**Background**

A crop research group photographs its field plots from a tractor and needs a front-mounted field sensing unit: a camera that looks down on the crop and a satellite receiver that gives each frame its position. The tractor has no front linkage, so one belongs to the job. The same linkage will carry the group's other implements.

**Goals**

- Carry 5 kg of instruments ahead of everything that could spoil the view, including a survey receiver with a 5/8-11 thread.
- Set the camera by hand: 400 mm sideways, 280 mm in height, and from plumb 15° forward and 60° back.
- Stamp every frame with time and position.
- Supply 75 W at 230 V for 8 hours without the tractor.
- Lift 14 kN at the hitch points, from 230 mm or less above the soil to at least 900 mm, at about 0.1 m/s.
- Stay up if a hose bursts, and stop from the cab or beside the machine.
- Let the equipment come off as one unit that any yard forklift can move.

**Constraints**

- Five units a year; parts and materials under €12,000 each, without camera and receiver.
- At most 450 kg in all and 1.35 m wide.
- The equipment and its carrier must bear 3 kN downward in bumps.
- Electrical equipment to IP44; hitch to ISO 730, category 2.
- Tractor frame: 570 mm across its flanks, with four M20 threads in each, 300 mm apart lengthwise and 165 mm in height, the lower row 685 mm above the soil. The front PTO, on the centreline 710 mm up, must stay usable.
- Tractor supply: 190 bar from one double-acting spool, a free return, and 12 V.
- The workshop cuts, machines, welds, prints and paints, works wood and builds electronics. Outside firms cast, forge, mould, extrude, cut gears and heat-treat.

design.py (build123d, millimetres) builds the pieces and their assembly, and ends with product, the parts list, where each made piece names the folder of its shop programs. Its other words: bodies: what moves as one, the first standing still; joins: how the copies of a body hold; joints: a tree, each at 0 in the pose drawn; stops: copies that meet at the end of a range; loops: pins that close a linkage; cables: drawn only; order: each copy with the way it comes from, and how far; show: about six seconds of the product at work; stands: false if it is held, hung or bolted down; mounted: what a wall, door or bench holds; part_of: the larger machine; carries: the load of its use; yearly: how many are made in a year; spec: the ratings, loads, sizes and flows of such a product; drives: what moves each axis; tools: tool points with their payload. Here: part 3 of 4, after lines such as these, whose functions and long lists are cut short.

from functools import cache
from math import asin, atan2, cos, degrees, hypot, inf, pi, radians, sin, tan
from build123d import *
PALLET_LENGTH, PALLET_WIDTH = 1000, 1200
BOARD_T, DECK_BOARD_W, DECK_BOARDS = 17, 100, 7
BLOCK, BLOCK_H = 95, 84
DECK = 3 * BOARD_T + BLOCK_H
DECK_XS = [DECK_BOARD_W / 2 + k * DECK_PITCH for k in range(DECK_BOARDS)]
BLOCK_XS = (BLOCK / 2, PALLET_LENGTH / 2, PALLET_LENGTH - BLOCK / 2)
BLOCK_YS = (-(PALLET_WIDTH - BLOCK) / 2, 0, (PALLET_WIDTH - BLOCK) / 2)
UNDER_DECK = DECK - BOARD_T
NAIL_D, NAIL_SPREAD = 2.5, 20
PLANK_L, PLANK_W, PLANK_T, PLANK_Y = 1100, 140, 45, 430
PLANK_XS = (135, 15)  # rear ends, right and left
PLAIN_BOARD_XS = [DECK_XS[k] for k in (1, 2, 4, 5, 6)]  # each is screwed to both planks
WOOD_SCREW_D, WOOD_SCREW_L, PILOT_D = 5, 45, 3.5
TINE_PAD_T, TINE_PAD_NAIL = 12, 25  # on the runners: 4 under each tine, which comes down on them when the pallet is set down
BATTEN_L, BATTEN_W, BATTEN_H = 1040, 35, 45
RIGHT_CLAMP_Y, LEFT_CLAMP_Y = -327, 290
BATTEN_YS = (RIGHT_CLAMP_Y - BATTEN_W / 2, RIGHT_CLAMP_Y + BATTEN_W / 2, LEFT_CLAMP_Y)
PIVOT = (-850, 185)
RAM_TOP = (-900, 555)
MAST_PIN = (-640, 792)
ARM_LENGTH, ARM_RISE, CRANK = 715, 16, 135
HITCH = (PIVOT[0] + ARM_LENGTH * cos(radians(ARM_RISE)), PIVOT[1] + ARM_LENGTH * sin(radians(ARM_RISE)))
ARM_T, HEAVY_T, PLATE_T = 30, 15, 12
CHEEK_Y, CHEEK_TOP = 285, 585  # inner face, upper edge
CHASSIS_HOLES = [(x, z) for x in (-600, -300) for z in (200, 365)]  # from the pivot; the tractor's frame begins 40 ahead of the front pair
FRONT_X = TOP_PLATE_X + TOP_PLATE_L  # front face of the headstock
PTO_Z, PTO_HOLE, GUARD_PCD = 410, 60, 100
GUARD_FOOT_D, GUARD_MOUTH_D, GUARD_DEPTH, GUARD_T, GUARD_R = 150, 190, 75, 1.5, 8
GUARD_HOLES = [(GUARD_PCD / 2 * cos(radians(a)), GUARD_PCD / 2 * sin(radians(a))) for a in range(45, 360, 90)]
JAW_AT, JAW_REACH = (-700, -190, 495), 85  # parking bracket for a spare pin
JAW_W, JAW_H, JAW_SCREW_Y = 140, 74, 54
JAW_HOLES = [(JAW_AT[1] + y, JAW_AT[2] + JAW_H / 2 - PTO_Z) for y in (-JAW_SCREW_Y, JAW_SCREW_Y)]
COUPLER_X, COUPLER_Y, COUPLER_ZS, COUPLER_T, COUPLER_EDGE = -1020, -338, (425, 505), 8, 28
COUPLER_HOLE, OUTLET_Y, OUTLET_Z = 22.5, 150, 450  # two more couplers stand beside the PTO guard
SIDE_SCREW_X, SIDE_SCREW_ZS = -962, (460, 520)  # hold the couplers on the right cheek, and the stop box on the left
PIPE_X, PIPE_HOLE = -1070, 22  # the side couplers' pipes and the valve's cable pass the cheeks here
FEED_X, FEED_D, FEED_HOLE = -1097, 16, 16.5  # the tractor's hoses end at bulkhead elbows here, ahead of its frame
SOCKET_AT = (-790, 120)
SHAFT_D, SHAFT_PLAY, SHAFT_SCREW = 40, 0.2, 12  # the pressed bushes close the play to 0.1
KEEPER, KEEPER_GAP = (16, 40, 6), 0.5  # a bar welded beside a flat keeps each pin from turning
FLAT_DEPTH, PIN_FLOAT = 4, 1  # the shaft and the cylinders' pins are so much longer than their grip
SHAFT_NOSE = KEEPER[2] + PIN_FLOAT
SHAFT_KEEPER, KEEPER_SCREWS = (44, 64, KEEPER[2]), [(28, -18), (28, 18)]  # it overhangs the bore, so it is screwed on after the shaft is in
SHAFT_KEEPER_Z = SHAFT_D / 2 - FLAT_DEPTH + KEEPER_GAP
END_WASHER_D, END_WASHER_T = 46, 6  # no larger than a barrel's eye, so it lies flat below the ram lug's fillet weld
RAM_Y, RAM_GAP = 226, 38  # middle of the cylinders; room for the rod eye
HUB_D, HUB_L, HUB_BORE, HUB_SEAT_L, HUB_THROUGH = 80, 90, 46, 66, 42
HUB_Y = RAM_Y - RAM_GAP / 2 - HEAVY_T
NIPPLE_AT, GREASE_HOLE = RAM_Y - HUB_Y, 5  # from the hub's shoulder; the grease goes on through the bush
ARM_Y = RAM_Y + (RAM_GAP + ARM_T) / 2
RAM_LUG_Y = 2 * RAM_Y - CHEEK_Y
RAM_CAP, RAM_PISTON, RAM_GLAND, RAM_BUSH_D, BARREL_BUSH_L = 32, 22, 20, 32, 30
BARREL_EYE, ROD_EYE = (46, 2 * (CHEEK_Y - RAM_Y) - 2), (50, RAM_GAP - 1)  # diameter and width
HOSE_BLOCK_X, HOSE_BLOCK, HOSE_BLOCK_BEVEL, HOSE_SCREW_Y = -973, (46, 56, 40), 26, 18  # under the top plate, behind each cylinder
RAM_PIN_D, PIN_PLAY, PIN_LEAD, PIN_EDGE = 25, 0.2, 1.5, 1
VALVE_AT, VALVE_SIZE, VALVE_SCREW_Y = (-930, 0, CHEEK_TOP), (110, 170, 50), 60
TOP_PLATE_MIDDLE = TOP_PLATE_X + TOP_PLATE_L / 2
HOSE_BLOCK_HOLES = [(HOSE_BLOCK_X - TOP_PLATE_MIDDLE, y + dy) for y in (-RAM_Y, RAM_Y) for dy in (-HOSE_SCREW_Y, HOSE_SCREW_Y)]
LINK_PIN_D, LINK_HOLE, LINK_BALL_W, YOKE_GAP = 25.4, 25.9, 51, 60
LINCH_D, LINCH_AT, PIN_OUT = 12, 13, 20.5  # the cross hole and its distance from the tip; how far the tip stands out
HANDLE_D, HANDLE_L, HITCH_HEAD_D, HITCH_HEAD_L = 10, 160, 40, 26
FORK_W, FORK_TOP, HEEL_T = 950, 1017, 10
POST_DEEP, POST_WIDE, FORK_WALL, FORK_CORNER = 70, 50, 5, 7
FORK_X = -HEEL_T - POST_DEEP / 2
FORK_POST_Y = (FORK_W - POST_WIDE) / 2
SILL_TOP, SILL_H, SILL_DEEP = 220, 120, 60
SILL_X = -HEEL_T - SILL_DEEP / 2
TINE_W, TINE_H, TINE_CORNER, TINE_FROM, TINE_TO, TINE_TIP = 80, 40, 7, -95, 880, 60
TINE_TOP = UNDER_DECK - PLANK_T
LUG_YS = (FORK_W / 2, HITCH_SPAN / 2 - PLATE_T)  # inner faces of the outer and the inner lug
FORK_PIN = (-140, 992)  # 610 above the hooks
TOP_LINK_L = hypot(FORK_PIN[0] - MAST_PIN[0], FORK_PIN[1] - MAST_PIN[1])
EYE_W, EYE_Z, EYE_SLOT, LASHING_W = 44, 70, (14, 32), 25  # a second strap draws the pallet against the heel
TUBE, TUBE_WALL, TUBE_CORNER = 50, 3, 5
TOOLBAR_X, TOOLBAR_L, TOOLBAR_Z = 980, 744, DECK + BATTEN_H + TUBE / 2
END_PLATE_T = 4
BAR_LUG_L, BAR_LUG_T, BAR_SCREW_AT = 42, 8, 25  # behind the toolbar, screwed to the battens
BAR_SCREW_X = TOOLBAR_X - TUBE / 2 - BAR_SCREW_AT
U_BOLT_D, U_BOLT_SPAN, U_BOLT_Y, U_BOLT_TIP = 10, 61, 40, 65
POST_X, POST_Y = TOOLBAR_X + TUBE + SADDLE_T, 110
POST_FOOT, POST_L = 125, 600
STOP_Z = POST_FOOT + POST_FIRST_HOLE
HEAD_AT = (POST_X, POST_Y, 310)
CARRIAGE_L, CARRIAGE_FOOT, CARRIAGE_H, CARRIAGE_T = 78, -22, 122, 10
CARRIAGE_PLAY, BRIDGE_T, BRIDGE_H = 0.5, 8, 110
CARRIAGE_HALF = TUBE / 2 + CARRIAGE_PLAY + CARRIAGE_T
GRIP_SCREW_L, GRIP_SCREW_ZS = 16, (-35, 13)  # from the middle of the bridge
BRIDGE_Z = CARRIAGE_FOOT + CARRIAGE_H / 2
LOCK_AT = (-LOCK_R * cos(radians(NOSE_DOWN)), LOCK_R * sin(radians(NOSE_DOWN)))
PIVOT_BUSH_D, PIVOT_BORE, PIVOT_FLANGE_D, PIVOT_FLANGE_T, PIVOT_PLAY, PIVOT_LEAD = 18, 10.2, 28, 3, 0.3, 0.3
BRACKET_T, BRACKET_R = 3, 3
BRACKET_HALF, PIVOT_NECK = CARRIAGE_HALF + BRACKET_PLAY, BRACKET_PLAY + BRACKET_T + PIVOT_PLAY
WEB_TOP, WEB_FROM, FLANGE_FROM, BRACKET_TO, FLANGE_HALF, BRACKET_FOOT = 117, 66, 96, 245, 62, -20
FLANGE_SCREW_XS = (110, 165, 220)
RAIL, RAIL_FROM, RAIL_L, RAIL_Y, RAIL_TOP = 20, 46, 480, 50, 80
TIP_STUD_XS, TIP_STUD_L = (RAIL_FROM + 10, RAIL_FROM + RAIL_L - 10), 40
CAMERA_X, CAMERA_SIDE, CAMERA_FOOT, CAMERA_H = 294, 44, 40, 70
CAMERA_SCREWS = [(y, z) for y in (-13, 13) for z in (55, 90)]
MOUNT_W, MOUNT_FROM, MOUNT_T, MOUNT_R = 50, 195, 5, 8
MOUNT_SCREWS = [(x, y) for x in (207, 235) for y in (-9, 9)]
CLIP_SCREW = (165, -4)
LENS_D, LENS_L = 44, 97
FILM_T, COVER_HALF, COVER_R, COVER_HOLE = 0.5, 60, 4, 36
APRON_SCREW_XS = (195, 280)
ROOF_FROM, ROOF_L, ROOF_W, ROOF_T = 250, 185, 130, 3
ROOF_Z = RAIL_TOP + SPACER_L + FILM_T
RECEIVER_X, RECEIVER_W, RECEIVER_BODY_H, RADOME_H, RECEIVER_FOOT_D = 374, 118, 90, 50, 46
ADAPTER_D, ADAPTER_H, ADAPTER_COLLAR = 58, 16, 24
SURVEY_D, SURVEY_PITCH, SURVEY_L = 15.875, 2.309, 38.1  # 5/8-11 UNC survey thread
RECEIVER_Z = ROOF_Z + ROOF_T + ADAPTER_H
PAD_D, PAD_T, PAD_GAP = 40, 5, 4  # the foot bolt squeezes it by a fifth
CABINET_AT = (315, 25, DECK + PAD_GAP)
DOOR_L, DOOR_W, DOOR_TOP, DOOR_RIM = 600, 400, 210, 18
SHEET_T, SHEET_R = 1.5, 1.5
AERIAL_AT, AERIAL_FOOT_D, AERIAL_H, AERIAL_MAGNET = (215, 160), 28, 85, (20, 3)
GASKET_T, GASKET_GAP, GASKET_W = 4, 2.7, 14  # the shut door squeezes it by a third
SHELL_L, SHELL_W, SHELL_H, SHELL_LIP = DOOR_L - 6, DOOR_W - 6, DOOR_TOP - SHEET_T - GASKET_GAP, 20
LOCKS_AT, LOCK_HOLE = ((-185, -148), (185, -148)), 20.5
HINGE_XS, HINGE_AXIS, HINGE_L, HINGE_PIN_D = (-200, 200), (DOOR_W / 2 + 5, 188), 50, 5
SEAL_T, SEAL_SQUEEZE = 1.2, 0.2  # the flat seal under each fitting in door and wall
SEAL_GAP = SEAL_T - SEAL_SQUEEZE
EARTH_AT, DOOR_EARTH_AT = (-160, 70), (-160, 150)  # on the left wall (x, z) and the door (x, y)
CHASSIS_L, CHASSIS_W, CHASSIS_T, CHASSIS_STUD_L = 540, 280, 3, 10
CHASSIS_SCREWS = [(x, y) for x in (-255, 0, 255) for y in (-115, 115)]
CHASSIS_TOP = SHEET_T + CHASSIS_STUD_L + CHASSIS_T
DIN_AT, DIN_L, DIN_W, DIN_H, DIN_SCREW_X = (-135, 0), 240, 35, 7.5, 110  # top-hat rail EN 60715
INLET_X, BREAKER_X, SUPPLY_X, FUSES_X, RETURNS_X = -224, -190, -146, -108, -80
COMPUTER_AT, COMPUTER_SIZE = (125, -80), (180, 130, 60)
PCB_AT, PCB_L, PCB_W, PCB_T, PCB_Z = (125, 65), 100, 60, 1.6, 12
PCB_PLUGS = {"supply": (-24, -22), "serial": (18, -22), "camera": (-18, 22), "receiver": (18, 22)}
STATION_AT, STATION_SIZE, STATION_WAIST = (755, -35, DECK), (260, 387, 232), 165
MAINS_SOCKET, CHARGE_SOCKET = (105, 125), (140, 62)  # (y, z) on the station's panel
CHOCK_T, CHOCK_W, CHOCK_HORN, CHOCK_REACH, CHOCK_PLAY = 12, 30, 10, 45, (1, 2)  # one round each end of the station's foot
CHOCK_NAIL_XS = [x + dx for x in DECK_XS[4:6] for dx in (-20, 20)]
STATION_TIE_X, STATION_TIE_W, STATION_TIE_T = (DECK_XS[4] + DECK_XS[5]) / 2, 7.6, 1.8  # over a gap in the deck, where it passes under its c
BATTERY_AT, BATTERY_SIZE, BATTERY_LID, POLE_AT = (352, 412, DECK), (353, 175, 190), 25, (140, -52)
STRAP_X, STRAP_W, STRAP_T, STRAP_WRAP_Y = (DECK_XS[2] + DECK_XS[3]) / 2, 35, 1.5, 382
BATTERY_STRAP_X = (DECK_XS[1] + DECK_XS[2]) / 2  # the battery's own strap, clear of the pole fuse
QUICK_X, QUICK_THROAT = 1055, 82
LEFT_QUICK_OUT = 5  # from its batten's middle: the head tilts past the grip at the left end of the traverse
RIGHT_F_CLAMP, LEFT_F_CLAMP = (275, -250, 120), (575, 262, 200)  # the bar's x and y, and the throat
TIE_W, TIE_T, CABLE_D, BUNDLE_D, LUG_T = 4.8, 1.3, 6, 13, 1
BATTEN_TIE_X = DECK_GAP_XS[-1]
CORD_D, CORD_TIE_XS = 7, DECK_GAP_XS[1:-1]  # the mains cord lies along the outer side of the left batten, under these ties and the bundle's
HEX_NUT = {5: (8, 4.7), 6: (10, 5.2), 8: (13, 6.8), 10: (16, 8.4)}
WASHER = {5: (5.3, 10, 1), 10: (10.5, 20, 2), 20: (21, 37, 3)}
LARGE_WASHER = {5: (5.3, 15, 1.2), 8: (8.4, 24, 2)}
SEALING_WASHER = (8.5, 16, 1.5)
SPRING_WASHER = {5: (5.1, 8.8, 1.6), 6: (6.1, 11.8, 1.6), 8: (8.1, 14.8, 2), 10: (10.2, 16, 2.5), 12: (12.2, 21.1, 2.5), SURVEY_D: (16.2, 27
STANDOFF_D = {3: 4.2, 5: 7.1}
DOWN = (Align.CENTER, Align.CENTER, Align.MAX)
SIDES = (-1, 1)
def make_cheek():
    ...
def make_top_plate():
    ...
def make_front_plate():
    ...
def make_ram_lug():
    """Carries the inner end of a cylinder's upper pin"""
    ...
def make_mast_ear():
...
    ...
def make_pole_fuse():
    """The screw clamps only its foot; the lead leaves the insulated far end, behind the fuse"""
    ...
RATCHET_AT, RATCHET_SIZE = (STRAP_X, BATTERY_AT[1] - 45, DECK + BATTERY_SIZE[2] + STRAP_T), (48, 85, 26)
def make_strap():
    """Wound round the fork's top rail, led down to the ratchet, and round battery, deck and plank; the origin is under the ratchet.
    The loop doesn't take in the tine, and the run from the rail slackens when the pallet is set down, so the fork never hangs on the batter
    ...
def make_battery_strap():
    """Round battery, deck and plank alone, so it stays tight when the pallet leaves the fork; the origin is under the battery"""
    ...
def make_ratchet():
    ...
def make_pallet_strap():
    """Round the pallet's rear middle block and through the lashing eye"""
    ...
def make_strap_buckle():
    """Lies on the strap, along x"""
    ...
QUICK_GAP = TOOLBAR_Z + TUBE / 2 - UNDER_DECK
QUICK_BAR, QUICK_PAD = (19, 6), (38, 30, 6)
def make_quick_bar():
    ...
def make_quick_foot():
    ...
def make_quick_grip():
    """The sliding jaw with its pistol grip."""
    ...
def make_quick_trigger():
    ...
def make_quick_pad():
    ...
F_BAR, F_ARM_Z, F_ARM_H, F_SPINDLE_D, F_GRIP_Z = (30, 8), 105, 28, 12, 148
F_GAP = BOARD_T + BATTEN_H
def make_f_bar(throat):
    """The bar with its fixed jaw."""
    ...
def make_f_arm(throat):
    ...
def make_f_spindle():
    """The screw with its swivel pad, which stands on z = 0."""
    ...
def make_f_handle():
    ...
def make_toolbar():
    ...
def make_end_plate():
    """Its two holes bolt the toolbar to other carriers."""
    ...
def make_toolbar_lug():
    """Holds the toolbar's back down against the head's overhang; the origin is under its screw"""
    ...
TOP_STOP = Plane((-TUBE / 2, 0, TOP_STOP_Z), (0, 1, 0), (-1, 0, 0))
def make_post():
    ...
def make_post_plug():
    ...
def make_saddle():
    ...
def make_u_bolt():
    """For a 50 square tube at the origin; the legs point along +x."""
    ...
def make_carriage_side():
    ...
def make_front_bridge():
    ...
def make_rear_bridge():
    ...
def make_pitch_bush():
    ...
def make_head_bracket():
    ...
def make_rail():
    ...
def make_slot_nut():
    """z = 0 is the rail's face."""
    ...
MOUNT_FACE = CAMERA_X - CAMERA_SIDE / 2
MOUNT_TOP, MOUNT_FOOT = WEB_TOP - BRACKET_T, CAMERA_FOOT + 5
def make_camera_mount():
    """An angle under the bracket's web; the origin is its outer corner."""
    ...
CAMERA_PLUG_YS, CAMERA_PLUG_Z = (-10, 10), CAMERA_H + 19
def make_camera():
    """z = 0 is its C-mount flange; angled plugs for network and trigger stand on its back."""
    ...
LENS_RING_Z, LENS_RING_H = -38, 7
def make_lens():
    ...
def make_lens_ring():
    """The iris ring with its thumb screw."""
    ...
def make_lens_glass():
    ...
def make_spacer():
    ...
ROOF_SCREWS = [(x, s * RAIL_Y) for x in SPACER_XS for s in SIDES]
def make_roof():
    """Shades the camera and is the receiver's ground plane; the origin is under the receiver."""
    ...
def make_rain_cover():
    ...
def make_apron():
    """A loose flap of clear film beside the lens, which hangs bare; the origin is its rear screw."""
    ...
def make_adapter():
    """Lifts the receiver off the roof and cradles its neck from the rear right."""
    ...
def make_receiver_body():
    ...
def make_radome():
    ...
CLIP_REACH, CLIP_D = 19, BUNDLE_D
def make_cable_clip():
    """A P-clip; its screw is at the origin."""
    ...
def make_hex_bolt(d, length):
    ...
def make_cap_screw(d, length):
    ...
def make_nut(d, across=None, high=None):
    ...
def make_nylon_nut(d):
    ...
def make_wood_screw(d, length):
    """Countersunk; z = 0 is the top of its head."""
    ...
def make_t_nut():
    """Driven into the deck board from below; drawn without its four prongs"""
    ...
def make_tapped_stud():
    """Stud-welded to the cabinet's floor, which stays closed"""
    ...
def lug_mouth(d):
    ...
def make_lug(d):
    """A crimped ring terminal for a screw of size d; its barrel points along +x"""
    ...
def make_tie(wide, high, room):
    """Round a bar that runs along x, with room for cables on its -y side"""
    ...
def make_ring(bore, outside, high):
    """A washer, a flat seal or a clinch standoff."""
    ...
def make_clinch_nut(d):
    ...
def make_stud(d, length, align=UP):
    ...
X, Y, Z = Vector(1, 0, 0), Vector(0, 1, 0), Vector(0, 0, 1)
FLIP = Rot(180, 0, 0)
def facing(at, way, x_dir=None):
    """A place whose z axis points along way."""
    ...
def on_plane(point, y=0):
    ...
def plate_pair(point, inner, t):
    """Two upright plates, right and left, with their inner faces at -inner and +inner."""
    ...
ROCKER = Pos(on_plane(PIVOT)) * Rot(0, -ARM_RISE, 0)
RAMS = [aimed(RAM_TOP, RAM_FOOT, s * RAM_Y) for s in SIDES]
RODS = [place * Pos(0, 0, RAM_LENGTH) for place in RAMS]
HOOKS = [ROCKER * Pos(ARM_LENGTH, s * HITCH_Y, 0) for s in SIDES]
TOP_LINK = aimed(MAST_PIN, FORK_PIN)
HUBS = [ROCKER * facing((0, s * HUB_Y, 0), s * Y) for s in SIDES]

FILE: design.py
RAM_PINS = [facing(on_plane(RAM_TOP, s * (CHEEK_Y + HEAVY_T)), s * Y) for s in SIDES]
ROD_PINS = [ROCKER * facing((CRANK, s * (ARM_Y + ARM_T / 2), 0), s * Y) for s in SIDES]
HITCH_PINS = [facing(on_plane(HITCH, s * (LUG_YS[0] + PLATE_T)), s * Y, X - Z) for s in SIDES]
LINK_PINS = [facing(on_plane(p, -LINK_GRIP / 2), -Y, Z) for p in (MAST_PIN, FORK_PIN)]
LINCHPINS = [place * Pos(0, 0, LINCH_AT - pin[1]) * Rot(0, 90, 0) * Pos(0, 0, pin[0] / 2) for places, pin in ((LINK_PINS, LINK_PIN), (HITCH_PINS, HITCH_PIN)) for place in places]
CHEEK_FACES = [facing(on_plane(PIVOT, s * (CHEEK_Y + HEAVY_T)), s * Y) for s in SIDES]
CHASSIS_SEATS = [Pos(x, 0, z) * face for face in CHEEK_FACES for x, z in CHASSIS_HOLES]
KEEPERS = [place * Pos(d / 2 - FLAT_DEPTH + KEEPER_GAP, 0, 0) for places, d in (
    (RAM_PINS, RAM_PIN[2]), (ROD_PINS, ROD_PIN[2]), (LINK_PINS, LINK_PIN[2]), (HITCH_PINS, HITCH_PIN[2])) for place in places]
SHAFT_KEEPER_AT = facing(on_plane(PIVOT, CHEEK_Y + HEAVY_T) + SHAFT_KEEPER_Z * Z, Y, Z)
KEEPER_SEATS = [SHAFT_KEEPER_AT * Pos(*at, SHAFT_KEEPER[2]) for at in KEEPER_SCREWS]
WASHERED_ENDS = [CHEEK_FACES[0], CHEEK_FACES[1] * Pos(0, 0, SHAFT_NOSE),
                 *[place * Pos(0, 0, -pin[1]) * FLIP for places, pin in ((RAM_PINS, RAM_PIN), (ROD_PINS, ROD_PIN)) for place in places]]
GUARD = facing((FRONT_X, 0, PTO_Z), X)
COUPLERS = [facing(at, X) for at in (*[(COUPLER_X + COUPLER_T, COUPLER_Y, z) for z in COUPLER_ZS], *[(FRONT_X, s * OUTLET_Y, OUTLET_Z) for s in SIDES])]
ELBOWS = [place * Pos(0, 0, ELBOW_THREAD - COUPLER_TAIL) * FLIP for place in COUPLERS[:2]]
FEEDS = [facing((FEED_X, s * (CHEEK_Y + HEAVY_T), z), s * Y) for s, z in ((-1, COUPLER_ZS[0]), (-1, COUPLER_ZS[1]), (1, COUPLER_ZS[0]))]  # the spool's two lines, and the tank line
HOSE_BLOCKS = [Pos(HOSE_BLOCK_X, s * RAM_Y, CHEEK_TOP) for s in SIDES]
SOCKET = Pos(*SOCKET_AT, CHEEK_TOP + PLATE_T)
STOP_BOX = facing((SIDE_SCREW_X, CHEEK_Y + HEAVY_T, BOX_Z), Y)
STIFFENER_YS = (-SILL_L / 2 + PLATE_T / 2, -(YOKE_GAP + PLATE_T) / 2, (YOKE_GAP + PLATE_T) / 2, SILL_L / 2 - PLATE_T / 2)

CABINET = Pos(CABINET_AT)
DOOR = CABINET * Pos(0, 0, DOOR_TOP)
CHASSIS = CABINET * Pos(0, 0, CHASSIS_TOP)
DIN_TOP = CHASSIS * Pos(0, DIN_AT[1], DIN_H)
WALL = [CABINET * facing((x, SHELL_W / 2, z), Y) for x, z, d in WALL_HOLES]
EARTH_STUDS = [WALL[-1] * FLIP, DOOR * Pos(*DOOR_EARTH_AT) * FLIP]
EARTH_LUGS = [EARTH_STUDS[k] * Pos(0, 0, SHEET_T + layer * LUG_T) * Rot(0, 0, turn) for k, layer, turn in ((0, 0, 180), (0, 1, 0), (1, 0, 0))]
EARTH_SEATS = [place * Pos(0, 0, SHEET_T + lugs * LUG_T) for place, lugs in zip(EARTH_STUDS, (2, 1))]
BATTEN_TIE = Pos(BATTEN_TIE_X, LEFT_CLAMP_Y + CORD_D / 2, DECK + BATTEN_H / 2)
CORD_TIES = [Pos(x, LEFT_CLAMP_Y, DECK + BATTEN_H / 2) * Rot(0, 0, 180) for x in CORD_TIE_XS]
TINE_PADS = [Pos(x, s * FORK_POST_Y, BOARD_T) for x in BLOCK_XS[:2] for s in SIDES]
STATION = Pos(STATION_AT)
STATION_ENDS = [Rot(0, 0, 90 - 90 * s) for s in SIDES]
BATTERY_TOP = Pos(BATTERY_AT) * Pos(0, 0, BATTERY_SIZE[2])
POLES = [BATTERY_TOP * Pos(s * POLE_AT[0], POLE_AT[1], POLE_H) for s in SIDES]  # plus, minus
MAINS_PLUG, CHARGE_PLUG_AT = (STATION * facing((STATION_SIZE[0] / 2, *p), X) for p in (MAINS_SOCKET, CHARGE_SOCKET))
QUICKS = [Pos(QUICK_X, y, UNDER_DECK) for y in (RIGHT_CLAMP_Y, LEFT_CLAMP_Y + LEFT_QUICK_OUT)]
F_TURNS = (degrees(asin((RIGHT_F_CLAMP[1] - RIGHT_CLAMP_Y) / RIGHT_F_CLAMP[2])) - 180, degrees(asin((LEFT_CLAMP_Y - LEFT_F_CLAMP[1]) / LEFT_F_CLAMP[2])))
F_CLAMPS = [Pos(x, y, UNDER_DECK) * Rot(0, 0, turn) for (x, y, throat), turn in zip((RIGHT_F_CLAMP, LEFT_F_CLAMP), F_TURNS)]
F_SCREWS = [place * Pos(clamp[2], 0, 0) for place, clamp in zip(F_CLAMPS, (RIGHT_F_CLAMP, LEFT_F_CLAMP))]

TOOLBAR = Pos(TOOLBAR_X, 0, TOOLBAR_Z)
U_NUTS = [facing((POST_X - TUBE / 2, POST_Y + s * U_BOLT_Y, TOOLBAR_Z + v * U_BOLT_SPAN / 2), X) for s in SIDES for v in SIDES]
HEAD = Pos(HEAD_AT)
HEAD_SIDES = [HEAD * facing((0, s * (BRACKET_HALF + BRACKET_T), 0), s * Y) for s in SIDES]
LOCK_SCREWS = [Pos(on_plane(LOCK_AT)) * place for place in HEAD_SIDES]
STOP_SEAT = facing((POST_X, POST_Y - TUBE / 2, STOP_Z), -Y)
BAR_LUGS = [Pos(BAR_SCREW_X, y, DECK + BATTEN_H) for y in BATTEN_YS[1:]]
FLANGE_SCREWS = [(x, s * RAIL_Y) for s in SIDES for x in FLANGE_SCREW_XS]
TIP_STUDS = [(x, s * RAIL_Y) for x in TIP_STUD_XS for s in SIDES]
APRON_SCREWS = [HEAD * facing((x, -RAIL_Y + RAIL / 2, RAIL_TOP - RAIL / 2), Y) for x in APRON_SCREW_XS]
CAMERA = HEAD * Pos(CAMERA_X, 0, CAMERA_FOOT)
RECEIVER = HEAD * Pos(RECEIVER_X, 0, RECEIVER_Z)
GUARD_SEATS = [GUARD * Pos(*at, GUARD_T) for at in GUARD_HOLES]
VALVE_SEATS = [Pos(VALVE_AT) * Pos(0, s * VALVE_SCREW_Y, PLATE_T) for s in SIDES]
HOSE_BLOCK_SEATS = [Pos(TOP_PLATE_MIDDLE + x, y, CHEEK_TOP + PLATE_T) for x, y in HOSE_BLOCK_HOLES]
END_SEATS = [end * Pos(0, 0, END_WASHER_T) for end in WASHERED_ENDS]
JAW_SEATS = [GUARD * Pos(*at, PLATE_T) for at in JAW_HOLES]
SIDE_SEATS = [facing((SIDE_SCREW_X, s * (CHEEK_Y + HEAVY_T + t), z), s * Y) for s, t in zip(SIDES, (COUPLER_T, BOX_FLANGE_T)) for z in SIDE_SCREW_ZS]
TONGUE_SEATS = [DOOR * Pos(*at, -LOCK_DEPTH - TONGUE_T) * FLIP for at in LOCKS_AT]
POLE_SEATS = [POLES[0] * Pos(0, 0, POLE_FUSE_FOOT), POLES[1] * Pos(0, 0, LUG_T)]
LOCK_SEATS = [place * Pos(0, 0, LARGE_WASHER[8][2]) for place in LOCK_SCREWS]
MOUNT_SEATS = [HEAD * Pos(*at, WEB_TOP) for at in MOUNT_SCREWS]
ROOF_SEATS = [HEAD * Pos(*at, ROOF_Z + ROOF_T) for at in ROOF_SCREWS]
RECEIVER_SEAT = HEAD * Pos(RECEIVER_X, 0, ROOF_Z) * FLIP
GRIP_SEATS = [HEAD * facing((-TUBE / 2, 0, BRIDGE_Z + z), -X) for z in GRIP_SCREW_ZS]


def sprung(seat, d):
    """The place of a screw that has a spring washer between its head and its seat."""
    return seat * Pos(0, 0, SPRING_WASHER[d][2])


def nails(xs, z):
    """Two on a diagonal wherever a board at one of xs crosses a stringer or a row of blocks."""
    return [Pos(x + s * NAIL_SPREAD, y + s * NAIL_SPREAD, z) for x in xs for y in BLOCK_YS for s in SIDES]


if __name__ == "__main__":
    assembly = Compound(children=[
        *[place * make_cheek() for place in plate_pair(PIVOT, CHEEK_Y, HEAVY_T)],  # Cheek
        Pos(TOP_PLATE_MIDDLE, 0, CHEEK_TOP) * make_top_plate(),  # Top plate-1
        GUARD * Pos(0, 0, -PLATE_T) * make_front_plate(),  # Front plate-1
        *[place * make_ram_lug() for place in plate_pair(RAM_TOP, RAM_LUG_Y - HEAVY_T, HEAVY_T)],  # Ram lug

        *[place * make_mast_ear() for place in plate_pair(MAST_PIN, YOKE_GAP / 2, PLATE_T)],  # Mast ear
        *[Pos(JAW_AT) * Pos(0, 0, z) * make_parking_jaw() for z in (0, JAW_H - PLATE_T)],  # Parking jaw
        facing((FRONT_X, JAW_AT[1], JAW_AT[2] + JAW_H / 2), X) * make_jaw_plate(),  # Jaw plate-1
        *[sprung(seat, 12) * make_hex_bolt(12, 30) for seat in JAW_SEATS],  # Jaw screw
        COUPLERS[0] * Pos(0, 0, -COUPLER_T) * make_coupler_plate(),  # Coupler plate-1
        facing((COUPLER_X, -CHEEK_Y - HEAVY_T, COUPLER_ZS[0]), -Y) * make_coupler_foot(),  # Coupler foot-1
        *[seat * make_ring(*SPRING_WASHER[10]) for seat in SIDE_SEATS],  # Side washer
        *[sprung(seat, 10) * make_hex_bolt(10, 25) for seat in SIDE_SEATS],  # Side screw
        *[seat * make_ring(*WASHER[20]) for seat in CHASSIS_SEATS],  # Chassis washer
        *[seat * Pos(0, 0, WASHER[20][2]) * make_hex_bolt(20, 50) for seat in CHASSIS_SEATS],  # Chassis bolt
        GUARD * make_pto_guard(),  # PTO guard-1
        *[seat * make_ring(*SPRING_WASHER[8]) for seat in GUARD_SEATS + VALVE_SEATS + POLE_SEATS + LOCK_SEATS + HOSE_BLOCK_SEATS + KEEPER_SEATS],  # Spring washer
        *[sprung(seat, 8) * make_hex_bolt(8, 12) for seat in GUARD_SEATS],  # Guard screw
        *[place * make_coupler() for place in COUPLERS],  # Coupler
        *[place * make_coupler_elbow() for place in ELBOWS],  # Coupler elbow
        *[place * make_feed_elbow() for place in FEEDS],  # Feed elbow
        *[place * Pos(0, 0, -HEAVY_T) * FLIP * make_nut(FEED_D, 22, 6) for place in FEEDS],  # Feed nut
        SOCKET * make_network_socket(),  # Network socket-1
        *[place * Pos(0, 0, -t) * FLIP * make_nut(22, 30, 8) for place, t in zip([*COUPLERS, SOCKET], [COUPLER_T] * 2 + [PLATE_T] * 3)],  # Bulkhead nut
        Pos(VALVE_AT) * make_lock_valve(),  # Lock valve-1
        *[place * make_hose_block() for place in HOSE_BLOCKS],  # Hose block
        *[sprung(seat, 8) * make_hex_bolt(8, 25) for seat in VALVE_SEATS + HOSE_BLOCK_SEATS],  # Valve screw
        STOP_BOX * make_stop_box(),  # Stop box-1
        STOP_BOX * Pos(BOX_X, 0, BOX_SIZE[2]) * make_stop_button(),  # Stop button-1
        facing(on_plane(PIVOT), Y, Z) * make_pivot_shaft(),  # Pivot shaft-1
        SHAFT_KEEPER_AT * make_shaft_keeper(),  # Shaft keeper-1
        *[sprung(seat, 8) * make_hex_bolt(8, 20) for seat in KEEPER_SEATS],  # Keeper screw
        *[place * make_pin_keeper() for place in KEEPERS[:5]],  # Pin keeper
        *[end * make_end_washer() for end in WASHERED_ENDS],  # End washer
        *[seat * make_ring(*SPRING_WASHER[SHAFT_SCREW]) for seat in END_SEATS + JAW_SEATS],  # End spring washer
        *[sprung(seat, SHAFT_SCREW) * make_hex_bolt(SHAFT_SCREW, 25) for seat in END_SEATS],  # End screw

        *[ROCKER * facing((0, s * (ARM_Y - ARM_T / 2), 0), s * Y) * make_lift_arm() for s in SIDES],  # Lift arm
        *[ROCKER * place * make_crank_plate() for place in plate_pair((0, 0), HUB_Y, HEAVY_T)],  # Crank plate
        *[place * make_hub() for place in HUBS],  # Hub
        ROCKER * Rot(90, 0, 0) * make_cross_tube(),  # Cross tube-1
        *[place * make_hitch_hook() for place in HOOKS],  # Hitch hook
        *[place * make_hook_latch() for place in HOOKS],  # Hook latch
        *[place * Rot(90, 0, 0) * make_hitch_ball() for place in HOOKS],  # Hitch ball
        *[place * Pos(0, 0, HUB_L) * make_pivot_bush() for place in HUBS],  # Pivot bush
        *[place * facing((-HUB_D / 2, 0, NIPPLE_AT), -X) * make_grease_nipple() for place in HUBS],  # Grease nipple
        *[place * seat * make_grease_nipple() for places, seat in zip((RAMS, RODS), GREASE_SEATS) for place in places],  # Grease nipple
        *[place * make_ram_barrel() for place in RAMS],  # Ram barrel
        *[place * make_ram_rod() for place in RODS],  # Ram rod
        *[place * facing((0, s * BARREL_EYE[1] / 2, 0), -s * Y) * make_ring(RAM_PIN_D, RAM_BUSH_D, BARREL_BUSH_L) for s in SIDES for place in RAMS],  # Barrel bush
        *[place * make_rod_bush() for place in RODS],  # Rod bush
        *[place * make_ram_pin() for place in RAM_PINS],  # Ram pin
        *[place * make_rod_pin() for place in ROD_PINS],  # Rod pin
        TOP_LINK * make_top_link_sleeve(),  # Top link sleeve-1
        TOP_LINK * Pos(0, 0, TOP_LINK_L) * make_top_link_spindle(),  # Top link spindle-1
        *[place * make_link_pin() for place in LINK_PINS],  # Link pin
        Pos(JAW_AT) * Pos(0, 0, JAW_H) * make_tow_pin(),  # Tow pin-1
        *[place * make_hitch_pin() for place in HITCH_PINS],  # Hitch pin
        *[place * Pos(-HITCH_HEAD_D / 2 - 10, 0, HITCH_HEAD_L / 2) * Rot(0, 90, 0) * make_pin_handle() for place in HITCH_PINS],  # Pin handle
        *[place * make_linchpin() for place in LINCHPINS],  # Linchpin
        *[place * make_linchpin_ring() for place in LINCHPINS],  # Linchpin ring

        *[Pos(FORK_X, s * FORK_POST_Y, TINE_TOP) * Rot(0, 0, 90 - 90 * s) * make_fork_post() for s in SIDES],  # Fork post
        Pos(FORK_X, 0, FORK_TOP - POST_WIDE / 2) * make_top_rail(),  # Top rail-1
        Pos(SILL_X, 0, SILL_TOP) * make_middle_post(),  # Middle post-1
        Pos(SILL_X, 0, SILL_TOP - SILL_H / 2) * make_sill(),  # Sill-1
        facing((SILL_X, PLATE_T / 2, EYE_Z), -Y) * make_lashing_eye(),  # Lashing eye-1
        Pos(-HEEL_T / 2, 0, SILL_TOP - SILL_H / 2) * make_heel_bar(),  # Heel bar-1
        *[Pos(FORK_X, y, SILL_TOP) * make_stiffener() for y in STIFFENER_YS],  # Stiffener
        *[Pos(TINE_FROM, s * FORK_POST_Y, TINE_TOP - TINE_H / 2) * make_tine() for s in SIDES],  # Tine
        *[place * make_hitch_lug() for y in LUG_YS for place in plate_pair(HITCH, y, PLATE_T)],  # Hitch lug
        *[place * make_fork_ear() for place in plate_pair(FORK_PIN, YOKE_GAP / 2, PLATE_T)],  # Fork ear
        *[place * make_pin_keeper() for place in KEEPERS[5:]],  # Fork keeper

        *[Pos(x, 0, 0) * make_runner() for x in BLOCK_XS],  # Runner
        *[Pos(x, y, BOARD_T) * make_block() for x in BLOCK_XS for y in BLOCK_YS],  # Block
        *[Pos(PALLET_LENGTH / 2, y, UNDER_DECK - BOARD_T) * make_stringer() for y in BLOCK_YS],  # Stringer
        *[Pos(x, 0, UNDER_DECK) * make_deck_board() for x in PLAIN_BOARD_XS],  # Deck board
        *[Pos(DECK_XS[k], 0, UNDER_DECK) * make_drilled_board() for k in (0, 3)],  # Drilled board
        *[place * make_nail(70) for place in nails(DECK_XS[::3], DECK)],  # Long nail
        *[place * make_nail(32) for place in nails(DECK_XS[1::3] + DECK_XS[2::3], DECK)],  # Short nail
        *[place * FLIP * make_nail(45) for place in nails(BLOCK_XS, 0)],  # Runner nail
        *[Pos(CABINET_AT[0] + x, CABINET_AT[1] + y, UNDER_DECK) * make_t_nut() for x, y in FEET],  # T-nut
        Pos(0, 0, EYE_Z) * make_pallet_strap(),  # Pallet strap-1
        facing((BLOCK / 2, BLOCK / 2 + STRAP_T, EYE_Z), Y) * make_strap_buckle(),  # Strap buckle-1
        Pos(PLANK_XS[0], -PLANK_Y, TINE_TOP) * make_plank(),  # Plank-1
        Pos(PLANK_XS[1], PLANK_Y, TINE_TOP) * make_grooved_plank(),  # Grooved plank-1
        *[Pos(x, s * PLANK_Y, DECK) * make_wood_screw(WOOD_SCREW_D, WOOD_SCREW_L) for x in PLAIN_BOARD_XS for s in SIDES],  # Plank screw
        *[place * make_tine_pad() for place in TINE_PADS],  # Tine pad
        *[place * Pos(s * NAIL_SPREAD, s * NAIL_SPREAD, TINE_PAD_T) * make_nail(TINE_PAD_NAIL) for place in TINE_PADS for s in SIDES],  # Pad nail
        *[Pos(BATTEN_L / 2, y, DECK) * make_batten() for y in BATTEN_YS],  # Batten
        BATTEN_TIE * make_tie(BATTEN_W + CORD_D, BATTEN_H, BUNDLE_D),  # Batten tie-1
        *[place * make_tie(BATTEN_W, BATTEN_H, CORD_D) for place in CORD_TIES],  # Cord tie

        CABINET * make_cabinet_shell(),  # Cabinet shell-1
        *[CABINET * facing((s * SHELL_L / 2, 0, 0), -s * X, -s * Y) * make_cabinet_end() for s in SIDES],  # Cabinet end
        *[CABINET * Pos(*at, -(PAD_T + PAD_GAP) / 2) * make_cabinet_pad() for at in FEET],  # Cabinet pad
        *[CABINET * Pos(*at, SHEET_T) * make_ring(*SEALING_WASHER) for at in FEET],  # Foot washer
        *[CABINET * Pos(*at, SHEET_T + SEALING_WASHER[2]) * make_hex_bolt(8, 25) for at in FEET],  # Foot bolt
        *[CABINET * Pos(*at, SHEET_T) * make_tapped_stud() for at in CHASSIS_SCREWS],  # Chassis stud
        CHASSIS * Pos(0, 0, -CHASSIS_T) * make_chassis_plate(),  # Chassis plate-1
        *[CHASSIS * Pos(*at) * make_cap_screw(5, 10) for at in CHASSIS_SCREWS],  # Chassis screw
        *[CHASSIS * Pos(*at, -CHASSIS_T) * FLIP * make_clinch_nut(4) for at in CHASSIS_NUTS],  # Chassis nut
        *[CHASSIS * Pos(*at, -CHASSIS_T) * make_ring(3, STANDOFF_D[3], PCB_Z) for at in PCB_POSTS],  # Board standoff
        CHASSIS * Pos(*PCB_AT, PCB_Z - CHASSIS_T) * make_trigger_board(),  # Trigger board-1
        *[CHASSIS * Pos(*at, PCB_Z - CHASSIS_T + PCB_T) * make_cap_screw(3, 10) for at in PCB_POSTS],  # Board screw
        CHASSIS * Pos(*COMPUTER_AT) * make_computer(),  # Computer-1
        CHASSIS * Pos(*DIN_AT) * make_din_rail(),  # DIN rail-1
        *[CHASSIS * Pos(*at, z) * make_cap_screw(4, 8) for at, z in zip(CHASSIS_NUTS, (2, 2, 2, 2, 1, 1))],  # Mounting screw
        DIN_TOP * Pos(INLET_X, 0, 0) * make_terminal_block(),  # Inlet block-1
        DIN_TOP * Pos(RETURNS_X, 0, 0) * make_terminal_block(),  # Return block-1
        DIN_TOP * Pos(BREAKER_X, 0, 0) * make_breaker(),  # Breaker-1
        DIN_TOP * Pos(SUPPLY_X, 0, 0) * make_supply(),  # Power supply-1
        DIN_TOP * Pos(FUSES_X, 0, 0) * make_fuse_block(),  # Fuse block-1
        *[place * Pos(0, 0, -SEAL_SQUEEZE / 2) * make_ring(20, 24, SEAL_T) for place in WALL[:-1] + [DOOR * Pos(*at) for at in LOCKS_AT]],  # Flat seal
        *[place * Pos(0, 0, SEAL_GAP) * make_gland() for place in WALL[:-2]],  # Gland
        WALL[-2] * Pos(0, 0, SEAL_GAP) * make_breather(),  # Breather-1
        *[place * Pos(0, 0, -SHEET_T) * FLIP * make_nut(20, 26, 6) for place in WALL[:-1]],  # Gland nut
        *[place * make_stud(6, 15) for place in EARTH_STUDS],  # Earth stud
        *[place * make_lug(6) for place in EARTH_LUGS],  # Earth lug
        *[seat * make_ring(*SPRING_WASHER[6]) for seat in EARTH_SEATS],  # Earth washer
        *[sprung(seat, 6) * make_nut(6) for seat in EARTH_SEATS],  # Earth nut
        DOOR * FLIP * make_door(),  # Door-1
        DOOR * Pos(0, 0, -SHEET_T - GASKET_T) * make_door_gasket(),  # Door gasket-1
        *[CABINET * Pos(x, *HINGE_AXIS) * make_hinge_leaf() for x in HINGE_XS],  # Hinge leaf
        *[CABINET * Pos(x, *HINGE_AXIS) * make_hinge_wing() for x in HINGE_XS],  # Hinge wing
        *[CABINET * Pos(x, *HINGE_AXIS) * make_hinge_pin() for x in HINGE_XS],  # Hinge pin
        *[DOOR * Pos(*at) * make_lock_housing() for at in LOCKS_AT],  # Lock housing
        *[DOOR * Pos(*at, -SHEET_T) * FLIP * make_nut(20, 26, 6) for at in LOCKS_AT],  # Lock nut
        *[DOOR * Pos(*at) * make_lock_insert() for at in LOCKS_AT],  # Lock insert
        *[DOOR * Pos(*at) * make_lock_tongue() for at in LOCKS_AT],  # Lock tongue
        *[seat * make_ring(*LARGE_WASHER[5]) for seat in TONGUE_SEATS],  # Tongue washer
        *[seat * Pos(0, 0, LARGE_WASHER[5][2]) * make_cap_screw(5, 10) for seat in TONGUE_SEATS],  # Tongue screw
        DOOR * Pos(*AERIAL_AT) * make_aerial(),  # Aerial-1
        DOOR * Pos(*AERIAL_AT) * make_stud(*AERIAL_MAGNET),  # Aerial magnet-1

        STATION * make_station_core(),  # Power station-1
        STATION * make_station_case(),  # Station case-1
        *[STATION * Pos(0, s * (STATION_SIZE[1] / 2 - 16), STATION_SIZE[2] - 16) * make_station_handle() for s in SIDES],  # Station handle
        *[STATION * turn * make_chock() for turn in STATION_ENDS],  # Chock
        *[Pos(x, STATION_AT[1] + s * (CHOCK_INNER + CHOCK_W / 2), DECK + CHOCK_T) * make_nail(28) for s in SIDES for x in CHOCK_NAIL_XS],  # Chock nail
        *[Pos(STATION_TIE_X, *STATION_AT[1:]) * turn * make_station_tie() for turn in STATION_ENDS],  # Station tie
        MAINS_PLUG * make_mains_plug(),  # Mains plug-1
        CHARGE_PLUG_AT * make_charge_plug(),  # Charge plug-1
        Pos(BATTERY_AT) * make_battery_case(),  # Battery-1
        BATTERY_TOP * make_battery_lid(),  # Battery lid-1
        POLES[0] * make_pole_fuse(),  # Pole fuse-1
        POLES[1] * make_lug(8),  # Pole lug-1
        sprung(POLE_SEATS[0], 8) * make_hex_bolt(8, 16),  # Plus screw-1
        sprung(POLE_SEATS[1], 8) * make_hex_bolt(8, 16),  # Minus screw-1
        Pos(RATCHET_AT) * make_strap(),  # Strap-1
        Pos(RATCHET_AT) * make_ratchet(),  # Ratchet-1
        Pos(BATTERY_STRAP_X, *BATTERY_AT[1:]) * make_battery_strap(),  # Battery strap-1
        Pos(BATTERY_STRAP_X, BATTERY_AT[1] + 28, RATCHET_AT[2]) * Rot(0, 0, 90) * make_strap_buckle(),  # Battery buckle-1

        F_CLAMPS[0] * make_f_bar(RIGHT_F_CLAMP[2]),  # F-clamp bar-1
        F_CLAMPS[0] * make_f_arm(RIGHT_F_CLAMP[2]),  # F-clamp arm-1
        F_SCREWS[0] * Pos(0, 0, F_GAP) * make_f_spindle(),  # F-clamp screw-1
        F_SCREWS[0] * Pos(0, 0, F_GRIP_Z) * make_f_handle(),  # F-clamp handle-1
        F_CLAMPS[1] * make_f_bar(LEFT_F_CLAMP[2]),  # Deep clamp bar-1
        F_CLAMPS[1] * make_f_arm(LEFT_F_CLAMP[2]),  # Deep clamp arm-1
        F_SCREWS[1] * Pos(0, 0, F_GAP) * make_f_spindle(),  # Deep clamp screw-1
        F_SCREWS[1] * Pos(0, 0, F_GRIP_Z) * make_f_handle(),  # Deep clamp handle-1
        *[place * make_quick_bar() for place in QUICKS],  # Quick clamp bar
        *[place * make_quick_foot() for place in QUICKS],  # Quick clamp foot
        *[place * make_quick_grip() for place in QUICKS],  # Quick clamp grip
        *[place * make_quick_trigger() for place in QUICKS],  # Quick clamp trigger
        *[place * Pos(-QUICK_THROAT, 0, z) * make_quick_pad() for place in QUICKS for z in (-QUICK_PAD[2], QUICK_GAP)],  # Quick clamp pad

        TOOLBAR * make_toolbar(),  # Toolbar-1
        *[TOOLBAR * place * make_end_plate() for place in plate_pair((0, 0), TOOLBAR_L / 2, END_PLATE_T)],  # End plate
        *[place * make_toolbar_lug() for place in BAR_LUGS],  # Toolbar lug
        *[place * Pos(0, 0, BAR_LUG_T) * make_wood_screw(WOOD_SCREW_D, WOOD_SCREW_L) for place in BAR_LUGS],  # Toolbar screw
        Pos(POST_X, POST_Y, POST_FOOT) * make_post(),  # Post-1
        Pos(POST_X, POST_Y, POST_FOOT + POST_L) * make_post_plug(),  # Post plug-1
        TOOLBAR * facing((TUBE / 2, POST_Y, 0), X) * make_saddle(),  # Saddle-1
        *[TOOLBAR * Pos(0, POST_Y + s * U_BOLT_Y, 0) * make_u_bolt() for s in SIDES],  # U-bolt
        *[place * make_ring(*WASHER[10]) for place in U_NUTS],  # U-bolt washer
        *[place * Pos(0, 0, WASHER[10][2]) * make_nylon_nut(10) for place in U_NUTS],  # U-bolt nut
        STOP_SEAT * make_ring(*SPRING_WASHER[10]),  # Stop washer-1
        sprung(STOP_SEAT, 10) * make_hex_bolt(10, 60),  # Stop bolt-1
        facing((POST_X, POST_Y + TUBE / 2, STOP_Z), Y) * make_nut(10, HEX_NUT[10][0], 5),  # Stop nut-1
        Pos(POST_X, POST_Y, POST_FOOT) * Location(TOP_STOP) * make_cap_screw(6, 8),  # Top stop-1
        *[HEAD * place * make_carriage_side() for place in plate_pair((0, 0), CARRIAGE_HALF - CARRIAGE_T, CARRIAGE_T)],  # Carriage side
        HEAD * facing((TUBE / 2, 0, BRIDGE_Z), X) * make_front_bridge(),  # Front bridge-1
        HEAD * facing((-TUBE / 2 - 2 * CARRIAGE_PLAY, 0, BRIDGE_Z), -X, -Y) * make_rear_bridge(),  # Rear bridge-1
        *[seat * Pos(0, 0, GRIP_SCREW_L) * make_hex_bolt(8, GRIP_SCREW_L) for seat in GRIP_SEATS],  # Grip screw
        *[seat * Pos(0, 0, 2 * CARRIAGE_PLAY + BRIDGE_T) * make_nut(8, HEX_NUT[8][0], 4) for seat in GRIP_SEATS],  # Grip nut
        *[place * Pos(0, 0, PIVOT_PLAY) * make_pitch_bush() for place in HEAD_SIDES],  # Pitch bush
        *[place * Pos(0, 0, PIVOT_PLAY + PIVOT_FLANGE_T) * make_hex_bolt(10, 16) for place in HEAD_SIDES],  # Pitch screw
        *[place * make_ring(*LARGE_WASHER[8]) for place in LOCK_SCREWS],  # Lock washer
        *[sprung(seat, 8) * make_hex_bolt(8, 16) for seat in LOCK_SEATS],  # Lock screw

        HEAD * make_head_bracket(),  # Head bracket-1

        *[HEAD * Pos(RAIL_FROM, s * RAIL_Y, RAIL_TOP - RAIL / 2) * make_rail() for s in SIDES],  # Rail
        *[HEAD * Pos(*at, RAIL_TOP) * make_slot_nut() for at in FLANGE_SCREWS + ROOF_SCREWS + TIP_STUDS],  # Slot nut
        *[place * make_slot_nut() for place in APRON_SCREWS],  # Slot nut
        *[HEAD * Pos(*at, RAIL_TOP + BRACKET_T) * make_cap_screw(5, 8) for at in FLANGE_SCREWS],  # Flange screw
        *[HEAD * Pos(*at, RAIL_TOP - 5.4 + TIP_STUD_L) * make_stud(5, TIP_STUD_L, DOWN) for at in TIP_STUDS],  # Tip stud
        *[HEAD * Pos(*at, RAIL_TOP) * make_nut(5) for at in TIP_STUDS],  # Tip nut
        APRON_SCREWS[0] * Pos(0, 0, FILM_T) * FLIP * make_apron(),  # Apron-1
        *[place * Pos(0, 0, FILM_T) * make_ring(*WASHER[5]) for place in APRON_SCREWS],  # Apron washer
        *[place * Pos(0, 0, FILM_T + WASHER[5][2]) * make_cap_screw(5, 6) for place in APRON_SCREWS],  # Apron screw
        HEAD * Pos(MOUNT_FACE, 0, MOUNT_TOP) * make_camera_mount(),  # Camera mount-1
        *[HEAD * Pos(*at, MOUNT_TOP - MOUNT_T) * FLIP * make_clinch_nut(5) for at in MOUNT_SCREWS],  # Mount nut
        *[seat * make_ring(*SPRING_WASHER[5]) for seat in MOUNT_SEATS + ROOF_SEATS],  # Small spring washer
        *[sprung(seat, 5) * make_cap_screw(5, 12) for seat in MOUNT_SEATS],  # Mount screw
        HEAD * Pos(*CLIP_SCREW, WEB_TOP) * make_cable_clip(),  # Cable clip-1
        HEAD * Pos(*CLIP_SCREW, WEB_TOP + 1.6) * make_cap_screw(5, 12),  # Clip screw-1
        HEAD * Pos(*CLIP_SCREW, MOUNT_TOP) * FLIP * make_nylon_nut(5),  # Clip nut-1
        CAMERA * make_camera(),  # Camera-1
        *[HEAD * facing((MOUNT_FACE - MOUNT_T, *at), -X) * make_cap_screw(3, 10) for at in CAMERA_SCREWS],  # Camera screw
        CAMERA * make_lens(),  # Lens-1
        CAMERA * Pos(0, 0, LENS_RING_Z) * make_lens_ring(),  # Lens ring-1
        CAMERA * Pos(0, 0, 4 - LENS_L) * make_lens_glass(),  # Lens glass-1
        *[HEAD * Pos(*at, RAIL_TOP) * make_spacer() for at in ROOF_SCREWS],  # Spacer
        HEAD * make_rain_cover(),  # Rain cover-1
        HEAD * Pos(RECEIVER_X, 0, ROOF_Z) * make_roof(),  # Roof-1
        *[sprung(seat, 5) * make_cap_screw(5, 75) for seat in ROOF_SEATS],  # Roof screw
        RECEIVER * Pos(0, 0, -ADAPTER_H) * Rot(0, 0, 205) * make_adapter(),  # Receiver adapter-1
        RECEIVER_SEAT * make_ring(*SPRING_WASHER[SURVEY_D]),  # Receiver washer-1
        sprung(RECEIVER_SEAT, SURVEY_D) * make_hex_bolt(SURVEY_D, SURVEY_L),  # Receiver bolt-1
        RECEIVER * make_receiver_body(),  # Receiver-1
        RECEIVER * Pos(0, 0, RECEIVER_BODY_H) * make_radome(),  # Radome-1
    ])


# Cables and hoses

def cable(d, finish, through):
    return {"d": d, "finish": finish, "through": [[body, [round(v, 1) for v in at], [round(v, 3) for v in way.normalized()]] for body, at, way in through]}


def laid(d, finish, *legs, bend=inf):
    """A cable through legs (body, corner, corner, ...); it rounds each corner as widely as its neighbours allow, up to the radius bend."""
    corners = [(leg[0], Vector(p)) for leg in legs for p in leg[1:]]
    steps = [b[1] - a[1] for a, b in zip(corners, corners[1:])]
    room = [step.length / (1 if k in (0, len(steps) - 1) else 2) for k, step in enumerate(steps)]
    through = [(*corners[0], steps[0])]
    for k, (body, corner) in enumerate(corners[1:-1]):
        reach = min(room[k], room[k + 1], bend * tan(radians(steps[k].get_angle(steps[k + 1])) / 2) if bend < inf else inf)
        through += [(body, corner - steps[k].normalized() * reach, steps[k]), (body, corner + steps[k + 1].normalized() * reach, steps[k + 1])]
    through.append((*corners[-1], steps[-1]))
    kept = [p for p, before in zip(through[:-1], [None] + through) if not before or (p[1] - before[1]).length > 3 and (p[1] - through[-1][1]).length > 3]
    return cable(d, finish, kept + through[-1:])


def spanned(*runs):
    """One cable from runs on different bodies; it hangs free between them."""
    return {**runs[0], "through": [point for run in runs for point in run["through"]]}


def spot(place, x=0, y=0, z=0):
    return (place * Pos(x, y, z)).position


def cab(x, y, z):
    return spot(CABINET, x, y, z)


def head(x, y, z):
    return spot(HEAD, x, y, z)


def terminal(module, x, way, side):
    wide, long, shoulder, nose, high, ways = module
    return spot(DIN_TOP, x + (way - (ways - 1) / 2) * wide / ways, side * (long + nose) / 4, shoulder - 2)


def above(point, z):
    """The point over this one, at the height z in the cabinet."""
    return Vector(point.X, point.Y, CABINET_AT[2] + z)


def wire(colour, start, end, z, d=2.4):
    """An arch between two terminals in the cabinet."""
    return laid(d, colour + " plastic", ("fork", start, above(start, z), above(end, z), end))


def computer_port(name, out=0, dx=0):
    return spot(CHASSIS, COMPUTER_AT[0] + COMPUTER_PORTS[name] + dx, COMPUTER_AT[1] + COMPUTER_SIZE[1] / 2 + 8 + out, COMPUTER_PORT_Z)


def board_plug(name, dx=0):
    return spot(CHASSIS, PCB_AT[0] + PCB_PLUGS[name][0] + dx, PCB_AT[1] + PCB_PLUGS[name][1], PCB_Z - CHASSIS_T + PCB_T)


def gland(k, inside=55):
    """The corners on a gland's axis, from the inside out; the middle one keeps the cable straight through it."""
    return [spot(WALL[k], z=z) for z in (-inside, 8, 68)]


def strand(lane, *legs):
    """One of three cables in a bundle whose middle follows the legs; the bundle sets out along +x."""
    corners = [(leg[0], Vector(p)) for leg in legs for p in leg[1:]]
    ways = [(b[1] - a[1]).normalized() for a, b in zip(corners, corners[1:])]
    off, found = (Z * (BUNDLE_D - CABLE_D) / 2).rotate(Axis.X, 120 * (1 - lane)), []
    for (body, corner), before, after in zip(corners, [ways[0], *ways], [*ways, ways[-1]]):
        off -= before * (off.dot(before + after) / before.dot(before + after))
        found.append((body, corner + off))
        off -= after * off.dot(after)
    return found


def to_head(lane):
    """From a gland along the deck to the tie, round a loose loop under the toolbar, up beside the post and through the head's clip.

    The loop pays out as the head is moved; it is drawn fast to the deck"""
    k, low = 3 + lane, DECK + BUNDLE_D / 2
    x, y, tied = spot(WALL[k]).X, 236.5 + 6.5 * lane, LEFT_CLAMP_Y - (BATTEN_W + BUNDLE_D) / 2
    clip = (CLIP_SCREW[1] - CLIP_REACH, WEB_TOP + 1.6 + CLIP_D / 2)
    return (("fork", *gland(k), (x + 15, 288, 200), (x + 35, y, 180), (x + 60, y, DECK + CABLE_D / 2), (640, y, DECK + CABLE_D / 2)),
            *strand(lane, ("fork", (780, tied, low), (850, tied, low), (920, tied, low), (920, 190, low), (920, -150, low), (980, -150, low), (980, -50, low)),
                    ("post", (938, 5, 162), (932, 45, 250)), ("carriage", (945, 55, 335)),
                    ("head", head(-40, -62, 75), head(40, -52, 128), head(105, *clip), head(CLIP_SCREW[0] - 10, *clip), head(CLIP_SCREW[0] + 35, *clip))))


def cores(start, *runs):
    """The stripped end of a cable that points to -y: (colour, offset across, terminal) for each core."""
    return [laid(2.4, colour + " plastic", ("fork", start + dx * X, Vector(end.X, end.Y, start.Z), end)) for colour, dx, end in runs]


def lug(place, d, out=0):
    return spot(place * Pos(out, 0, 0), *lug_mouth(d))


def camera_plug(k, back=0):
    return spot(CAMERA, -18 - back, CAMERA_PLUG_YS[k], CAMERA_PLUG_Z + 1)


def valve(x, y, z):
    return Vector(VALVE_AT) + (x, y, z)


def hose(s, k):
    """From a hose block round to its cylinder: straight through each ferrule, and one wide bow between them, in the plane in which the barrel swings."""
    fixed, port = HOSE_BLOCKS[s > 0] * HOSE_PORTS[k], RAMS[s > 0] * RAM_PORTS[k]
    barrel, out, back = "left barrel" if s > 0 else "right barrel", spot(fixed, z=1) - spot(fixed), spot(port) - spot(port, z=1)
    start, end = spot(fixed, z=NIPPLE_L + FERRULE), spot(port, z=NIPPLE_L + FERRULE)
    bow = Edge.make_bezier(start, start + HOSE_BOW[0] * out, end - HOSE_BOW[1] * back, end)
    return cable(HOSE, BLACK, [("headstock", spot(fixed, z=NIPPLE_L), out), *[("headstock", bow @ u, bow % u) for u in (0, 0.3)],
                               *[(barrel, bow @ u, bow % u) for u in (0.65, 1)], (barrel, spot(port, z=NIPPLE_L), back)])


def pipe(*corners):
    return laid(PIPE, "zinc steel", ("headstock", *corners), bend=PIPE_BEND)


BLACK, YELLOW = "black rubber", "yellow plastic"
HOSE, FERRULE, PIPE, PIPE_BEND = 12, 45, 10, 25  # hose EN 857 2SC DN6, which may bend at 75; steel pipe 10 x 1.5
HOSE_BOW = (140, 120)  # how far each ferrule aims the bow: 315 of free hose, which bends at 80 or more over the whole lift
PIPE_Z, PIPE_LANE, CROSS_X = VALVE_AT[2] + VALVE_PORT_Z, PIPE_BEND - CHEEK_Y, -1042  # the lower coupler's pipe climbs between cheek and hoses, and crosses above them
REAR_PORTS = [valve(-VALVE_SIZE[0] / 2 - NIPPLE_L, y, VALVE_PORT_Z) for y in VALVE_REAR_YS]
OUTLETS = [valve(VALVE_OUTLET[0], s * VALVE_OUTLET[1], -VALVE_SIZE[2] - NIPPLE_L) for s in SIDES]
ELBOW_ENDS = [spot(place, ELBOW_LEG, 0, ELBOW_AT) for place in ELBOWS]
FEED_ENDS = [spot(place, z=-FEED_TAIL) for place in FEEDS]
CORD_Y, CORD_Z = LEFT_CLAMP_Y + (BATTEN_W + CORD_D) / 2, DECK + CORD_D / 2
CORD_DROP = spot(MAINS_PLUG, 0, -PLUG_TAIL, PLUG_OUT / 2)
VALVE_PLUG = valve(*COIL_PLUG_AT) + COIL_PLUG / 2 * Y
CORD_END = cab(INLET_X - 3, 62, 90)
FUSED_POLE = spot(POLES[0], POLE_FUSE_REACH, 0, POLE_FUSE_H / 2)

# Supply rails
#   12.8 V, 100 Ah battery -> 30 A pole fuse -> red and black leads, 6 mm2 -> the power station's charge socket, 10 A
#   230 V, 0.3 A from the power station, whose neutral is bonded to its earth -> sealed plug with a 30 mA RCD, which guards all that follows
#       -> cord, 3 x 1 mm2, tied along the left batten -> inlet block -> 6 A breaker with RCD -> power supply; the earth core goes to the supply and to a stud each in shell and door
#       Counted along +x, the breaker's poles are neutral and live, and the power supply's input row is neutral, live and earth; its other row is the 12 V output
#   12 V, 4 A of the power supply's 10 -> fuse block (2 A trigger board, 5 A computer) -> loads -> return block
#   5 V, 30 mA from the trigger board's regulator -> its controller
#   12 V, 1.6 A from a 5 A fuse of the tractor's, live only while its engine runs -> the cab's panel -> its lead -> the stop box's inlet; nothing of the lift hangs on the pallet.
#       The panel carries a stop button, the only reset button and the selector, lift or couplers; it stays in the cab and is left out with it
#   Oil, 190 bar from the tractor's spool valve -> its two hoses -> feed elbows on the right cheek -> two pipes -> lock valve, and from there either
#       -> four pipes -> hose blocks -> four hoses -> overcentre valves -> cylinders, or -> four pipes -> side and front couplers; never to both
#   Tank line: lock valve -> pipe -> feed elbow on the left cheek -> the tractor's free return; no valve lies in it
# Loads and inputs
#   Lock valve: the stop box's relay feeds the selector, and this one of the two coils, 1.5 A; coils and pressure switch hang on the black five-core cable, 100 or more from the PTO's axis
#   Stop buttons: latching, normally closed, in series; either drops the relay, which shuts off lift and couplers alike
#   Reset: pulls the relay in through the pressure switch, which opens at 10 bar in either of the tractor's lines, so it works only with the spool in neutral and starts nothing
#   Lift: the lock valve's regulator passes 6.5 l/min (8 degrees a second), and its relief to the tank keeps the lowering side to 40 bar
#   Overcentre valves: hold the load when the lift is shut off or a hose bursts; above 230 bar, in a shock or in the sun, they let oil off through the lock valve to the tank
#   Couplers: when shut off, their lines are relieved to the tank at 230 bar
#   Camera: 0.4 A and its trigger from the board's J2; frames to the computer by a network cable
#   Receiver: 0.5 A from the board's J3, which takes its pulse per second and its position messages, and gives it its corrections
#   Computer: 3 A; corrections from the aerial by its modem; a two-channel USB serial lead to the board's J4 (positions in and corrections out,
#       time stamps in and commands out); the yellow network cable goes to the cab's socket on the headstock, and is unplugged there to leave the pallet
# The board's keyed plugs differ in size, so that no lead fits another's socket: J1 supply 2 ways (1 plus, 2 minus), J2 camera 4, J3 receiver 5, J4 computer 6
# Each cable ends at the face of its plug or socket, and the plugs on board, computer and network socket aren't drawn
cables = [
    *[hose(s, k) for s in SIDES for k in (0, 1)],
    *[pipe(valve(x, s * (VALVE_SIZE[1] / 2 + NIPPLE_L), z), valve(x, s * (RAM_Y - HOSE_BLOCK[1] / 2 - NIPPLE_L), z)) for s in SIDES for x, z in VALVE_CROSS_PORTS],
    *[pipe(start, *way, (way[-1][0], port.Y, PIPE_Z), port) for start, port, way in zip([*ELBOW_ENDS, *FEED_ENDS], [REAR_PORTS[k] for k in (0, 1, 3, 2, 4)], (
        [(PIPE_X, PIPE_LANE, COUPLER_ZS[0]), (CROSS_X, PIPE_LANE, PIPE_Z)],
        [(PIPE_X, -190, COUPLER_ZS[1]), (PIPE_X, -138, PIPE_Z)],
        [(FEED_X, -180, COUPLER_ZS[0]), (FEED_X, -48, 520)],
        [(FEED_X, -190, COUPLER_ZS[1]), (FEED_X, -138, PIPE_Z)],
        [(FEED_X, 192, COUPLER_ZS[0])]))],
    *[pipe(port, port - 35 * Z, (port.X, s * OUTLET_Y, OUTLET_Z), spot(place, z=-COUPLER_TAIL)) for s, place, port in zip(SIDES, COUPLERS[2:], OUTLETS)],
    laid(CABLE_D, BLACK, ("headstock", *[spot(STOP_BOX, *BOX_GLAND, -BOX_GLAND_L - out) for out in (0, 140)], VALVE_PLUG + 70 * Y, VALVE_PLUG)),
